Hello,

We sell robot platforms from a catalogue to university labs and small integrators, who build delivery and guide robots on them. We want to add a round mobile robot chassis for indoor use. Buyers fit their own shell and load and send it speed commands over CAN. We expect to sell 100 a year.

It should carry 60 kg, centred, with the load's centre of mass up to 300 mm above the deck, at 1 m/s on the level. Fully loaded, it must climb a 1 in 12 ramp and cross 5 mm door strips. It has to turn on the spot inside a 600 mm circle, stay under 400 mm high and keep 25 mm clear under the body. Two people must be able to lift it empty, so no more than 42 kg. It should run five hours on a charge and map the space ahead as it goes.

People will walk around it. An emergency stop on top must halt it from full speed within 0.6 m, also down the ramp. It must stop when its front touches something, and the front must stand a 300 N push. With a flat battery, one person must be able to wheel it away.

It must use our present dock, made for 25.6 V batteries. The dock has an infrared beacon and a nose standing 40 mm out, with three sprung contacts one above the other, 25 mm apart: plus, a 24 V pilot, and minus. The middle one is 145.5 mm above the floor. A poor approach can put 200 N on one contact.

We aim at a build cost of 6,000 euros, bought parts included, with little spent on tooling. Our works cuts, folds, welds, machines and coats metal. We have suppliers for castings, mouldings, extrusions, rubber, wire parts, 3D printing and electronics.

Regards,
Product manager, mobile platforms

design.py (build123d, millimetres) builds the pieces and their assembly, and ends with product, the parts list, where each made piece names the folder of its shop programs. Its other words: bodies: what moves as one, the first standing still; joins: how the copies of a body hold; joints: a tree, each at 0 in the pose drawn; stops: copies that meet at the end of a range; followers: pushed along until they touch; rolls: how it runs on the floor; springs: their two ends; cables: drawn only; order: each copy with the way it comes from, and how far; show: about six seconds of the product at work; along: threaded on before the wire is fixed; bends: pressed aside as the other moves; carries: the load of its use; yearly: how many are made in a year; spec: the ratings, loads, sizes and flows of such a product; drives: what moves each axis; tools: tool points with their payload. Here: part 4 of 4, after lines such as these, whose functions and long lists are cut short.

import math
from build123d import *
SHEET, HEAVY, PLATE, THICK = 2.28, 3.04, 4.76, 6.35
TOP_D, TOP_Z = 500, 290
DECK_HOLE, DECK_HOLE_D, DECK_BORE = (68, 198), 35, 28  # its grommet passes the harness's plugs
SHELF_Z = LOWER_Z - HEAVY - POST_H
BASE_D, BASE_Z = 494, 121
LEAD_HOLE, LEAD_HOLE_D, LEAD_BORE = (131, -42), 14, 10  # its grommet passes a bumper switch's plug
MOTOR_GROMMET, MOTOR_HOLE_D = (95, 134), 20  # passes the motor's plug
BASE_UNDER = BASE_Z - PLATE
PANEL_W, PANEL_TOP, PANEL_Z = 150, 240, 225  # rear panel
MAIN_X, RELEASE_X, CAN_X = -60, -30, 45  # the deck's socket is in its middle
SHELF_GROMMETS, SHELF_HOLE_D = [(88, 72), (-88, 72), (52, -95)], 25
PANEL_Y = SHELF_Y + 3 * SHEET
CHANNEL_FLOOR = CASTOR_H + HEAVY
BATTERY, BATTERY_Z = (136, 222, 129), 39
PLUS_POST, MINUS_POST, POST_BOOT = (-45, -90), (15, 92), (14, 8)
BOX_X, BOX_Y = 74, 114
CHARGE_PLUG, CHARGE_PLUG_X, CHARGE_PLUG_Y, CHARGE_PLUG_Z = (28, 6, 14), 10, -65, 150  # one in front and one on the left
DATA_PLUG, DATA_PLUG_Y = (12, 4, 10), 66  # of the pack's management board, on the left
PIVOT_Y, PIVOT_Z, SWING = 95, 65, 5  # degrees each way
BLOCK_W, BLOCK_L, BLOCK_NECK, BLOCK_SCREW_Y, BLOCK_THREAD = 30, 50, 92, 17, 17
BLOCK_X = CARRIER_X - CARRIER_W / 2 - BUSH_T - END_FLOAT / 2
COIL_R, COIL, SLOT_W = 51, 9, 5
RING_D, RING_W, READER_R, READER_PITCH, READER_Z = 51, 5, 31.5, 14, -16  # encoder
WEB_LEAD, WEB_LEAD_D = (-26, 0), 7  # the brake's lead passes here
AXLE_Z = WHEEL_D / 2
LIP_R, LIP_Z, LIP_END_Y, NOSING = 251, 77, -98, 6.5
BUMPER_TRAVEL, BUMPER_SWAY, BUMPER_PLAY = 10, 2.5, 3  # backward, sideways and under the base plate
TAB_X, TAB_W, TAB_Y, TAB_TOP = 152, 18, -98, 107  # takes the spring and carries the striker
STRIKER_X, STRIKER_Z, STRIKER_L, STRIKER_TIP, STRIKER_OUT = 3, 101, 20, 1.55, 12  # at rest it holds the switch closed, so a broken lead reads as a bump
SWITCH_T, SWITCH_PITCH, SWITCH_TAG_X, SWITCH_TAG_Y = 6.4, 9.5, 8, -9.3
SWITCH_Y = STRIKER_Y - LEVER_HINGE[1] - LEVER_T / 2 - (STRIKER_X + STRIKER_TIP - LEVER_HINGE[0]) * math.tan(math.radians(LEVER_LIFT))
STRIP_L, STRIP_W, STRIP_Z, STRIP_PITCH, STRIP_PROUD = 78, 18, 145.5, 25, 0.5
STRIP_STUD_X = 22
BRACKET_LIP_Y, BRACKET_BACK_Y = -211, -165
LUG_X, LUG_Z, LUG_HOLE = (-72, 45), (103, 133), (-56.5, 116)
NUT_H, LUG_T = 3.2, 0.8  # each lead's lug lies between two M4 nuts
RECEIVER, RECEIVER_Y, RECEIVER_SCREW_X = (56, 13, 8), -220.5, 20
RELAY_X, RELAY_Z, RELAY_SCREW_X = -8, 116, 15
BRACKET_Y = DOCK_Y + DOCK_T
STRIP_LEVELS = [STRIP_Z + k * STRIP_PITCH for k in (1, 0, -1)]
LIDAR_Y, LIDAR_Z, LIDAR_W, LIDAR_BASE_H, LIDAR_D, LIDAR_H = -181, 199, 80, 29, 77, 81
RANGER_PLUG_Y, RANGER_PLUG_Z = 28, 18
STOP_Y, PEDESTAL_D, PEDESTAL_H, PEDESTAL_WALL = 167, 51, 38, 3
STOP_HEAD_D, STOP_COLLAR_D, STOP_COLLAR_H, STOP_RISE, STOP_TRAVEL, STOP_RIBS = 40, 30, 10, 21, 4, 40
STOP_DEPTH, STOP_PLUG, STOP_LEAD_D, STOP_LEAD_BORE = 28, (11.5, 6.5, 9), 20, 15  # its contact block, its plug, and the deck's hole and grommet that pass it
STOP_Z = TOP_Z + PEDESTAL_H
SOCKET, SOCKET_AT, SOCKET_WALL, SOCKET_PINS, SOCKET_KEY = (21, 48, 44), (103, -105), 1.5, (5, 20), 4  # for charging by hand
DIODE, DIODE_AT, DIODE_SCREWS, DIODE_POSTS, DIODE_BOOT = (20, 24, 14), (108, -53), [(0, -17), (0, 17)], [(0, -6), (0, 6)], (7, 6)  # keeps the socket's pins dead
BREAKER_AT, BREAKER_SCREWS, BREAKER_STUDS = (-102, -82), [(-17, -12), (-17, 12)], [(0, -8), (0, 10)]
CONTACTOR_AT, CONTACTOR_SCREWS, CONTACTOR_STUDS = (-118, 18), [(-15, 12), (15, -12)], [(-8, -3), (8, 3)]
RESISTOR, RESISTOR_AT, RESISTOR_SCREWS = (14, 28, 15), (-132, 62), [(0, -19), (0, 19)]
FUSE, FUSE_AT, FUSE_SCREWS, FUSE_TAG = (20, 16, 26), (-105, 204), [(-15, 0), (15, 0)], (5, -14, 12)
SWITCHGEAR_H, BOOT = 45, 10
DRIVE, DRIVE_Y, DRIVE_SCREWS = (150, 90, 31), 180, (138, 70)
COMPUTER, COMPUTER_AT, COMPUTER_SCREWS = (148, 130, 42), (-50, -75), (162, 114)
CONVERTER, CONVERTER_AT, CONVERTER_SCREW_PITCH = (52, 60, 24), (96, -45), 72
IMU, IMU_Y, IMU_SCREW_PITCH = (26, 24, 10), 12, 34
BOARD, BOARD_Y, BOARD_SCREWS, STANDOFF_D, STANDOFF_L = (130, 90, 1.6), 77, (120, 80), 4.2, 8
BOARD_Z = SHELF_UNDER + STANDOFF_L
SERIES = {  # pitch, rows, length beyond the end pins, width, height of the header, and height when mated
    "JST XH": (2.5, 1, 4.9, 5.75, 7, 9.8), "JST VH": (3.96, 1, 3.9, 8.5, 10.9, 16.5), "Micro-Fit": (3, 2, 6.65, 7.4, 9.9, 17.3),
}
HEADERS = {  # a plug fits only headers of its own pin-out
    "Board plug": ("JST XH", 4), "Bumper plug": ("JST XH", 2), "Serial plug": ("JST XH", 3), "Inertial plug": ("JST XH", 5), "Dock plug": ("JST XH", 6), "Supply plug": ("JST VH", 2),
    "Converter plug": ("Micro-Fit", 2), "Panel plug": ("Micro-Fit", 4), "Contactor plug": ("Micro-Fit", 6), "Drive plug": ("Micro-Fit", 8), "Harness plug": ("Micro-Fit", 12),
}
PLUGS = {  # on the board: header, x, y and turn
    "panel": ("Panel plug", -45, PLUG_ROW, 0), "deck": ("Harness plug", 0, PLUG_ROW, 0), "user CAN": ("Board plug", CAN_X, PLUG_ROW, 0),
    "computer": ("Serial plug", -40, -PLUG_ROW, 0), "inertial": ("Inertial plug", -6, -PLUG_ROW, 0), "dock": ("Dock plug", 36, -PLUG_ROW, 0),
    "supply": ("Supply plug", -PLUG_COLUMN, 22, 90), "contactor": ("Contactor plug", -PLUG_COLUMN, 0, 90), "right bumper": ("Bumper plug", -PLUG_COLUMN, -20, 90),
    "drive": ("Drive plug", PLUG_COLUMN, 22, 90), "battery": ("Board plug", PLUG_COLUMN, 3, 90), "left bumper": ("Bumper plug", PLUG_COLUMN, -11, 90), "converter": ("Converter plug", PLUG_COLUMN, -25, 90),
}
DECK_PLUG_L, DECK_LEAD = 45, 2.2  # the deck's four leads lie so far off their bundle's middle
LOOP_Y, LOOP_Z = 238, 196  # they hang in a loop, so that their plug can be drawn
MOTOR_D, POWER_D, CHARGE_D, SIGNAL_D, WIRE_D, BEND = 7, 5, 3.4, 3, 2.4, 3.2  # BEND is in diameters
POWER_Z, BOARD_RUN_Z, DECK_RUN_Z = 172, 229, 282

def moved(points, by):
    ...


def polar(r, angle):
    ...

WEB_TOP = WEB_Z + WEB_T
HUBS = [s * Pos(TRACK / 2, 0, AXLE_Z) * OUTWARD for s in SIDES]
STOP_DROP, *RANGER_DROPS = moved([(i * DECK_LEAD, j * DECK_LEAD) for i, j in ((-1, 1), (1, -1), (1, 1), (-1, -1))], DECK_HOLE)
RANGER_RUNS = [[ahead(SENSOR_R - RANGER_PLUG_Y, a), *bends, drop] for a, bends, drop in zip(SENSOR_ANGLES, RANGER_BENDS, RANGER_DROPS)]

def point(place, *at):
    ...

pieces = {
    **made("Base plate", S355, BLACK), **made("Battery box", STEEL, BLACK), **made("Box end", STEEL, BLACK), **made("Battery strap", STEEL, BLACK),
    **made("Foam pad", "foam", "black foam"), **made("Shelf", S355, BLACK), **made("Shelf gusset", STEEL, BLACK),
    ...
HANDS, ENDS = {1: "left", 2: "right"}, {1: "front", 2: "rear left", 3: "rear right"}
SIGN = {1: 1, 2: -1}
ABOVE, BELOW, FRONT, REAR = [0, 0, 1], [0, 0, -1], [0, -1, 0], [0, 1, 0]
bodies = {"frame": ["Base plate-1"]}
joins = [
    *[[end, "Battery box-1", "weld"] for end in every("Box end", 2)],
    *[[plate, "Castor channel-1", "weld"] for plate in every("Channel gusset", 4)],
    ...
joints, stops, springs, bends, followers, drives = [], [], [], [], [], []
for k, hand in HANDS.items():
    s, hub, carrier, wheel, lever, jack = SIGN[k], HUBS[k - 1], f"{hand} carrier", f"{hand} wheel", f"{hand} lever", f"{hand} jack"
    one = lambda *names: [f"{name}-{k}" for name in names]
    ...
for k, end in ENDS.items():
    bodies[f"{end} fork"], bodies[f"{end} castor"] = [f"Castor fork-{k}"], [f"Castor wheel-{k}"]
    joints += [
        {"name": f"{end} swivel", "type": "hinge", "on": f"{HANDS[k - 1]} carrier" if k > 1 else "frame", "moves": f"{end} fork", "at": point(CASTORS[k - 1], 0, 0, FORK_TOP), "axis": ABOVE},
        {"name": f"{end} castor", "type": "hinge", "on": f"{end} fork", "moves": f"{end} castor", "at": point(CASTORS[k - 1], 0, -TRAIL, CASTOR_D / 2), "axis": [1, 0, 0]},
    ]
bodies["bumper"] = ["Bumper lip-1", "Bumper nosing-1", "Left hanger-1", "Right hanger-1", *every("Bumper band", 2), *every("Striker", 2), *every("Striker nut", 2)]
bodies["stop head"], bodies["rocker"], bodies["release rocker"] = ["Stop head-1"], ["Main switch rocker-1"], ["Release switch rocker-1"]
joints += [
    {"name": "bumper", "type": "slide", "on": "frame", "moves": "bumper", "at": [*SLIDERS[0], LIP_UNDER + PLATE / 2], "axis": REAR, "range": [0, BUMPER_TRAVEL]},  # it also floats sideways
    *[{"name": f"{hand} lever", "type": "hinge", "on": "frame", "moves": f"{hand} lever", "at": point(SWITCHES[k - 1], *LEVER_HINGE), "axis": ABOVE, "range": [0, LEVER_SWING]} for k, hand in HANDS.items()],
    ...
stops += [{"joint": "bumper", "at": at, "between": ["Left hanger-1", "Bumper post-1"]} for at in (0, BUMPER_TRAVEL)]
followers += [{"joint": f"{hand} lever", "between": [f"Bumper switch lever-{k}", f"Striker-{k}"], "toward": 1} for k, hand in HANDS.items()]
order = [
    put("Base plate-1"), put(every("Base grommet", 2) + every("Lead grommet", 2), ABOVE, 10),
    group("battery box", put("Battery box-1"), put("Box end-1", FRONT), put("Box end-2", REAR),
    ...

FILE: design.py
# ---------------------------------------------------------------- cables

def laid(d, *corners, body="frame"):
    """Points and directions along straight runs, with each corner rounded."""
    points = [Vector(c) for c in corners]
    ways = [(b - a).normalized() for a, b in zip(points, points[1:])]
    stations, r = [(points[0], ways[0])], BEND * d
    for p, a, b in zip(points[1:], ways, ways[1:]):
        half = math.radians(a.get_angle(b)) / 2
        stations += [(p - a * r * math.tan(half), a), (p + (b - a).normalized() * r * (1 / math.cos(half) - 1), (a + b).normalized()), (p + b * r * math.tan(half), b)]
    stations.append((points[-1], ways[-1]))
    return [[body, [round(v, 3) for v in p], [round(v, 4) for v in way]] for p, way in stations]


def cable(d, *corners, finish="black plastic", body="frame", after=()):
    return {"d": d, "finish": finish, "through": [*after, *laid(d, *corners, body=body)]}


def to_plug(name, shift=0):
    kind, x, y, turn = PLUGS[name]
    at = moved([polar(shift, turn)], (x, BOARD_Y + y))[0]
    return (*at, BOARD_RUN_Z), (*at, BOARD_Z + BOARD[2] + SERIES[HEADERS[kind][0]][-1])


def up_through(grommet_number, shift, z):
    at = moved([shift], SHELF_GROMMETS[grommet_number - 1])[0]
    return (*at, z), (*at, BOARD_RUN_Z)


def to_deck_plug(drop, z):
    """One lead of the bundle that drops through the lower deck's grommet and hangs in a loop behind the plug."""
    middle = [Vector(p) for p in ((*DECK_HOLE, z), (*DECK_HOLE, LOOP_Z), (0, LOOP_Y, LOOP_Z), (0, LOOP_Y, PANEL_Z), (0, PANEL_Y - SHEET + 1 + DECK_PLUG_L, PANEL_Z))]
    ways, lead = [(b - a).normalized() for a, b in zip(middle, middle[1:])], [Vector(*drop, z)]
    for p, a, b in zip(middle[1:], ways, [*ways[1:], ways[-1]]):
        lead.append(lead[-1] + a * (p - lead[-1]).dot(a + b) / a.dot(a + b))
    return lead


def from_rocker(x, shifts):
    """A rocker switch's two leads, to the panel's plug."""
    ends = [to_plug("panel", shift) for shift in shifts]
    return [cable(WIRE_D, (x, PANEL_Y - 22, PANEL_Z + 3.5 * s), (x, PANEL_Y - 27, PANEL_Z + 3.5 * s), (*over[:2], BOARD_RUN_Z + 1.5 * s - 0.5), end, finish=RED) for s, (over, end) in zip((1, -1), ends)]


def beside(stud, r, angle):
    return (*moved([polar(r, angle)], stud)[0], POWER_Z)


def from_strip(z):
    y = BRACKET_Y + NUT_H + 2.45
    return (STRIP_STUD_X - 18, y, z), (RELAY_X, y, z)


def wheel_cables(k):
    s, hub, carrier = SIGN[k], HUBS[k - 1], f"{HANDS[k]} carrier"
    split, lane, plug_y, plug_z = -20, s * (BOX_X + BLOCK_X - BLOCK_W) / 2, DRIVE_Y + 6, BASE_Z + 18
    hole, lead = (s * MOTOR_GROMMET[0], MOTOR_GROMMET[1]), (s * LEAD_HOLE[0], LEAD_HOLE[1])
    inside = lambda d, y, z, *rest: cable(d, *[point(hub, *p) for p in ((z + 10.2, y, split), (z + 10.2, y, z), *rest)], body=carrier)
    tags, level, run = SWITCH_Y + SWITCH_TAG_Y + 2, STRIKER_Z, POWER_Z - 12
    return [
        cable(MOTOR_D, (*hole, BASE_UNDER - 6), (*hole, plug_z + 11), (hole[0], plug_y, plug_z), (s * (DRIVE[0] / 2 - 3), plug_y, plug_z),
              after=laid(MOTOR_D, point(hub, 0, 0, split), (lane, 0, AXLE_Z), (lane, PIVOT_Y, AXLE_Z), body=carrier)),  # hangs free between carrier and grommet
        *[inside(1.9, y, z, (-28, y, z), (-37, y, -15.8), (COIL / 2 - COIL_R, y, -15.8)) for y, z in ((0, -9.6), (1.8, -8.3), (-1.8, -8.3))],  # the phases
        inside(1.3, 1, -6.5, (-20, 1, -6.5), (-20, READER_R - 2, -6.5), (-11, READER_R - 2, -6.5)),
        inside(1.3, -1, -6.5, (WEB_LEAD[0], -1, -6.5), (WEB_LEAD[0], -1, WEB_TOP)),
        cable(SIGNAL_D, (s * (TAB_X - SWITCH_TAG_X - 0.25), tags, level), (s * 122, tags, level), (s * 122, -70, level), (*lead, level), (*lead, run), (s * 90, -25, run),
              *up_through(k, (-s * 4, -5), run), *to_plug(f"{HANDS[k]} bumper")),
    ]


RED = "red plastic"
FEED, LOAD = moved(BREAKER_STUDS, BREAKER_AT)
LIVE, SWITCHED = moved(CONTACTOR_STUDS, CONTACTOR_AT)
FUSE_IN, FUSE_OUT = ((FUSE_AT[0] + s * FUSE_TAG[0], FUSE_AT[1] + FUSE_TAG[1], BASE_Z + FUSE_TAG[2]) for s in (-1, 1))
RESISTOR_FRONT, RESISTOR_BACK = ((RESISTOR_AT[0], RESISTOR_AT[1] + s * RESISTOR[1] / 2, BASE_Z + RESISTOR[2] - 4) for s in (-1, 1))
TERMINAL_Y, TERMINAL_Z = DRIVE_Y - DRIVE[1] / 2 + 15, BASE_Z + DRIVE[2] + 8
DIODE_IN, DIODE_OUT, DIODE_TOP = *moved(DIODE_POSTS, DIODE_AT), BASE_Z + DIODE[2] + DIODE_BOOT[1]
SOCKET_BACK, BATTERY_SIDE = SOCKET_AT[1] + SOCKET[1] / 2, BATTERY[0] / 2 + CHARGE_PLUG[1]
RELAY_Y, RELAY_TOP, BATTERY_FRONT = BRACKET_BACK_Y + 15, RELAY_Z + 22, -BATTERY[1] / 2 - CHARGE_PLUG[1]
COMPUTER_SIDE, COMPUTER_BACK, UNIT_Z = COMPUTER_AT[0] + COMPUTER[0] / 2, COMPUTER_AT[1] + COMPUTER[1] / 2, SHELF_Z + 14

# The drive ramps at 1 m/s2 at most, and the controller holds reversing to 0.1 m/s and creeps where the lidar or a ranger sees something near.
# Rails
#   25.6 V, 30 A: battery - breaker, which is also the isolator - contactor - servo drive, in 6 mm2; the battery's minus goes straight to the drive.
#   25.6 V, 4 A: from the contactor's live stud in 6 mm2 to the fuse; from there and the battery's minus in 0.75 mm2 to the control board, and through the main switch.
#   12 V, 5 A: converter, fed from the board; it supplies the computer, and through that the lidar.
#   5 V, 1 A and 3.3 V, 0.1 A: regulators on the board, for its controller, the rangers, the inertial unit and the docking receiver.
#   29 V, 7 A charging: top strip - charge relay - the battery's front charge plug, back by the bottom strip; or charge socket - diode - its side plug. Each plug has a 10 A fuse.
#   24 V, 0.1 A from the dock: middle strip - the charge relay's coil - bottom strip. So a flat robot charges too, and off the dock strips and socket are dead.
# Drivers and inputs
#   Each motor (8 A, 20 A peak), its encoder, Hall sensors and thermistor: one channel of the servo drive, by the cable through its axle.
#   The stop's first contact feeds the contactor's coil and the precharge, each through a transistor on the board. The resistor fills the drive's capacitors (1.2 A) before the contactor closes.
#   Its second contact feeds the drive's enable. The brakes (0.5 A each, by the drive's terminals) are fed by the second contact, through one transistor that the first holds on
#   and one that the controller does. So either contact alone takes the torque off and drops the brakes.
#   The board reads the contactor's auxiliary contact, the drive's voltage and the brakes', and won't start on a welded contact.
#   The release switch latches. It bridges the controller's transistor and holds the contactor open, so the robot can be pushed and the stop still brakes it. Without power, the jacks lift the tyres.
#   Each bumper switch: an input of the board, and through a transistor the drive's forward limit, which halts it without the controller.
#   Three rangers, docking receiver, middle strip and inertial unit: inputs of the board.
#   Servo drive, rear socket and the battery's management board (charge, current, temperature): the board's CAN bus. Computer: the board's RS-232 port. Lidar: the computer's Ethernet.
# A cable of several cores is drawn as one; the Hall sensors' and the thermistor's leads run with the phases
cables = [
    *wheel_cables(1), *wheel_cables(2),
    cable(POWER_D, beside(PLUS_POST, POST_BOOT[0] / 2, 180), beside(FEED, BOOT / 2, 0), finish=RED),
    cable(POWER_D, beside(LOAD, BOOT / 2, 180), (LIVE[0], LOAD[1], POWER_Z), beside(LIVE, BOOT / 2, -90), finish=RED),
    cable(POWER_D, beside(SWITCHED, BOOT / 2, 85), (-102, 108, POWER_Z), (-22, TERMINAL_Y, TERMINAL_Z + 19), (-22, TERMINAL_Y, TERMINAL_Z), finish=RED),
    cable(POWER_D, beside(LIVE, BOOT / 2, 100), (-126, 70, POWER_Z), (-107, 120, FUSE_IN[2] + 4), (-107, 150, FUSE_IN[2]), (FUSE_IN[0], 172, FUSE_IN[2]), FUSE_IN, finish=RED),
    cable(POWER_D, beside(MINUS_POST, POST_BOOT[0] / 2, 90), (MINUS_POST[0], TERMINAL_Y, TERMINAL_Z + 19), (MINUS_POST[0], TERMINAL_Y, TERMINAL_Z)),
    cable(WIRE_D, FUSE_OUT, (FUSE_OUT[0], 175, FUSE_OUT[2]), (-102, 140, POWER_Z - 18), *up_through(2, (-3, 6), POWER_Z - 9), *to_plug("supply", 2), finish=RED),
    cable(WIRE_D, beside(MINUS_POST, POST_BOOT[0] / 2, 190), *up_through(2, (4, 5), POWER_Z), *to_plug("supply", -2)),
    cable(SIGNAL_D, (*beside(CONTACTOR_AT, 14, 50)[:2], POWER_Z - 22), *up_through(2, (-4, -4), POWER_Z - 22), *to_plug("contactor", -2)),
    cable(WIRE_D, RESISTOR_FRONT, (RESISTOR_AT[0], 38, RESISTOR_FRONT[2]), (-124, 38, POWER_Z), beside(SWITCHED, BOOT / 2, 130), finish=RED),
    cable(WIRE_D, RESISTOR_BACK, (RESISTOR_AT[0], 88, RESISTOR_BACK[2]), *up_through(2, (-6, 1), POWER_Z - 18), *to_plug("contactor", 2), finish=RED),
    cable(CHARGE_D, (26, TERMINAL_Y, TERMINAL_Z), (26, TERMINAL_Y, POWER_Z + 2), *up_through(1, (0, 5), POWER_Z + 2), *to_plug("drive")),
    cable(SIGNAL_D, (BATTERY[0] / 2 + DATA_PLUG[1], DATA_PLUG_Y + 4, CHARGE_PLUG_Z), *up_through(1, (3, -2), CHARGE_PLUG_Z), *to_plug("battery")),
    cable(CHARGE_D, *from_strip(STRIP_LEVELS[0]), (RELAY_X, RELAY_Y, STRIP_LEVELS[0]), (RELAY_X, RELAY_Y, RELAY_TOP)),
    cable(CHARGE_D, (RELAY_X + 8, RELAY_Y, RELAY_TOP), (RELAY_X + 8, RELAY_Y, RELAY_TOP + 14), (RELAY_X + 8, BATTERY_FRONT, RELAY_TOP + 14)),
    cable(CHARGE_D, *from_strip(STRIP_LEVELS[2]), (RELAY_X, -195, STRIP_LEVELS[2]), (20, -178, RELAY_TOP + 8), (20, BATTERY_FRONT, RELAY_TOP + 8)),
    cable(WIRE_D, *from_strip(STRIP_Z), (RELAY_X, -192, STRIP_Z), (RELAY_X - 8, RELAY_Y - 6, RELAY_TOP + 12), (RELAY_X - 8, RELAY_Y - 6, RELAY_TOP)),
    cable(WIRE_D, (RELAY_X + 9, RELAY_Y + 7, RELAY_TOP), (RELAY_X + 9, RELAY_Y + 7, RELAY_TOP + 8), (14, -130, RELAY_TOP + 8), (14, BATTERY_FRONT, RELAY_TOP + 8)),
    cable(WIRE_D, (RELAY_X - 8, RELAY_Y, RELAY_TOP), (RELAY_X - 8, RELAY_Y, POWER_Z + 5), *up_through(3, (-3, -2), POWER_Z + 5), *to_plug("dock", -5)),
    cable(SIGNAL_D, (-12, RECEIVER_Y + RECEIVER[1] / 2, CHANNEL_FLOOR + 5.5), (-12, -188, CHANNEL_FLOOR + 5.5), (LUG_HOLE[0], -184, LUG_HOLE[1]), (LUG_HOLE[0], -146, LUG_HOLE[1]),
          (-35, -130, POWER_Z + 3), *up_through(3, (1, 3.5), POWER_Z + 3), *to_plug("dock")),
    cable(CHARGE_D, (DIODE_IN[0], SOCKET_BACK, CHARGE_PLUG_Z + 3), (*DIODE_IN, CHARGE_PLUG_Z + 3), (*DIODE_IN, DIODE_TOP)),
    cable(CHARGE_D, (*DIODE_OUT, DIODE_TOP), *[(x, y, CHARGE_PLUG_Z + 3) for x, y in (DIODE_OUT, (88, CHARGE_PLUG_Y + 8), (BATTERY_SIDE, CHARGE_PLUG_Y + 8))]),
    cable(CHARGE_D, *[(x, y, CHARGE_PLUG_Z) for x, y in ((SOCKET_AT[0] - 5, SOCKET_BACK), (SOCKET_AT[0] - 5, CHARGE_PLUG_Y - 4), (BATTERY_SIDE, CHARGE_PLUG_Y - 4))]),
    cable(POWER_D, (LIDAR_W / 2, LIDAR_Y + 20, UNIT_Z + 6), (60, LIDAR_Y + 20, UNIT_Z + 6), (60, -120, UNIT_Z + 6), (COMPUTER_SIDE, -120, UNIT_Z + 6)),
    cable(CHARGE_D, (CONVERTER_AT[0] - CONVERTER[0] / 2, CONVERTER_AT[1], UNIT_Z), (COMPUTER_SIDE, CONVERTER_AT[1], UNIT_Z)),
    cable(CHARGE_D, (78, CONVERTER_AT[1] + CONVERTER[1] / 2, UNIT_Z), (78, 10, UNIT_Z), (72, 34, BOARD_RUN_Z), *to_plug("converter")),
    cable(SIGNAL_D, (PLUGS["computer"][1], COMPUTER_BACK, BOARD_RUN_Z - 5), (PLUGS["computer"][1], 20, BOARD_RUN_Z - 5), *to_plug("computer")),
    cable(SIGNAL_D, (-6, IMU_Y, SHELF_Z + IMU[2]), (-6, IMU_Y, BOARD_RUN_Z), *to_plug("inertial")),
    *from_rocker(MAIN_X, (-3, -1)), *from_rocker(RELEASE_X, (3, 1)),
    cable(SIGNAL_D, (CAN_X + 2.7, PANEL_Y - SHEET - 12, PANEL_Z + 2.7), *to_plug("user CAN")),
    *[cable(CHARGE_D, (x, PANEL_Y - SHEET - 13.5, BOARD_RUN_Z), *to_plug("deck", x)) for x in (-4.5, 4.5)],
    *[cable(SIGNAL_D, (*run[0], TOP_Z + RANGER_PLUG_Z), *[(*p, DECK_RUN_Z) for p in run[:-1]], *to_deck_plug(run[-1], DECK_RUN_Z)) for run in RANGER_RUNS],
    cable(SIGNAL_D, (0, STOP_Y, STOP_Z - STOP_DEPTH - STOP_PLUG[2]), (0, STOP_Y, DECK_RUN_Z - 10), *to_deck_plug(STOP_DROP, DECK_RUN_Z - 10)),
]

product = {
    "name": "Round mobile robot chassis",
    "yearly": 100,
    "pieces": pieces, "bodies": bodies, "joins": joins, "joints": joints, "stops": stops, "springs": springs, "bends": bends, "followers": followers, "drives": drives,
    # Rolling turns both wheels alike; the robot also steers and spins by driving them apart, and its castors swivel by themselves
    "rolls": {"along": FRONT, "wheels": [*[[f"{hand} wheel", f"Tyre-{k}"] for k, hand in HANDS.items()], *[[f"{end} castor", f"Castor wheel-{k}"] for k, end in ENDS.items()]]},
    "tools": [{"on": "Top deck-1", "at": [0, 0, TOP_Z], "payload_kg": 60}],  # the front castor stays down with this load 140 behind the middle, and in an emergency stop with it centred 400 above the deck
    "carries": [{"on": ["Top deck-1"], "newtons": 590}],
    "cables": cables,
    "order": order,
    "show": [
        {"move": {"front swivel": 180, "roll": 150}, "seconds": 1},
        {"move": {"roll": 450}, "seconds": 1.5},
        {"move": {"bumper": BUMPER_TRAVEL}, "seconds": 0.4},
        {"move": {"bumper": 0, "roll": 0, "front swivel": 0, "rear left swivel": 180, "rear right swivel": 180}, "seconds": 2.2},
        {"move": {"stop": STOP_TRAVEL}, "seconds": 0.6},
    ],
    "spec": {"grams": 34000, "volts": 25.6, "size": [505, 510, 349],
             "loads": [{"on": "Bumper lip-1", "newtons": 300, "way": REAR, "at": [0, -LIP_R, LIP_Z - THICK / 2]}, {"on": "Contact strip-2", "newtons": 200, "way": REAR}]},
}
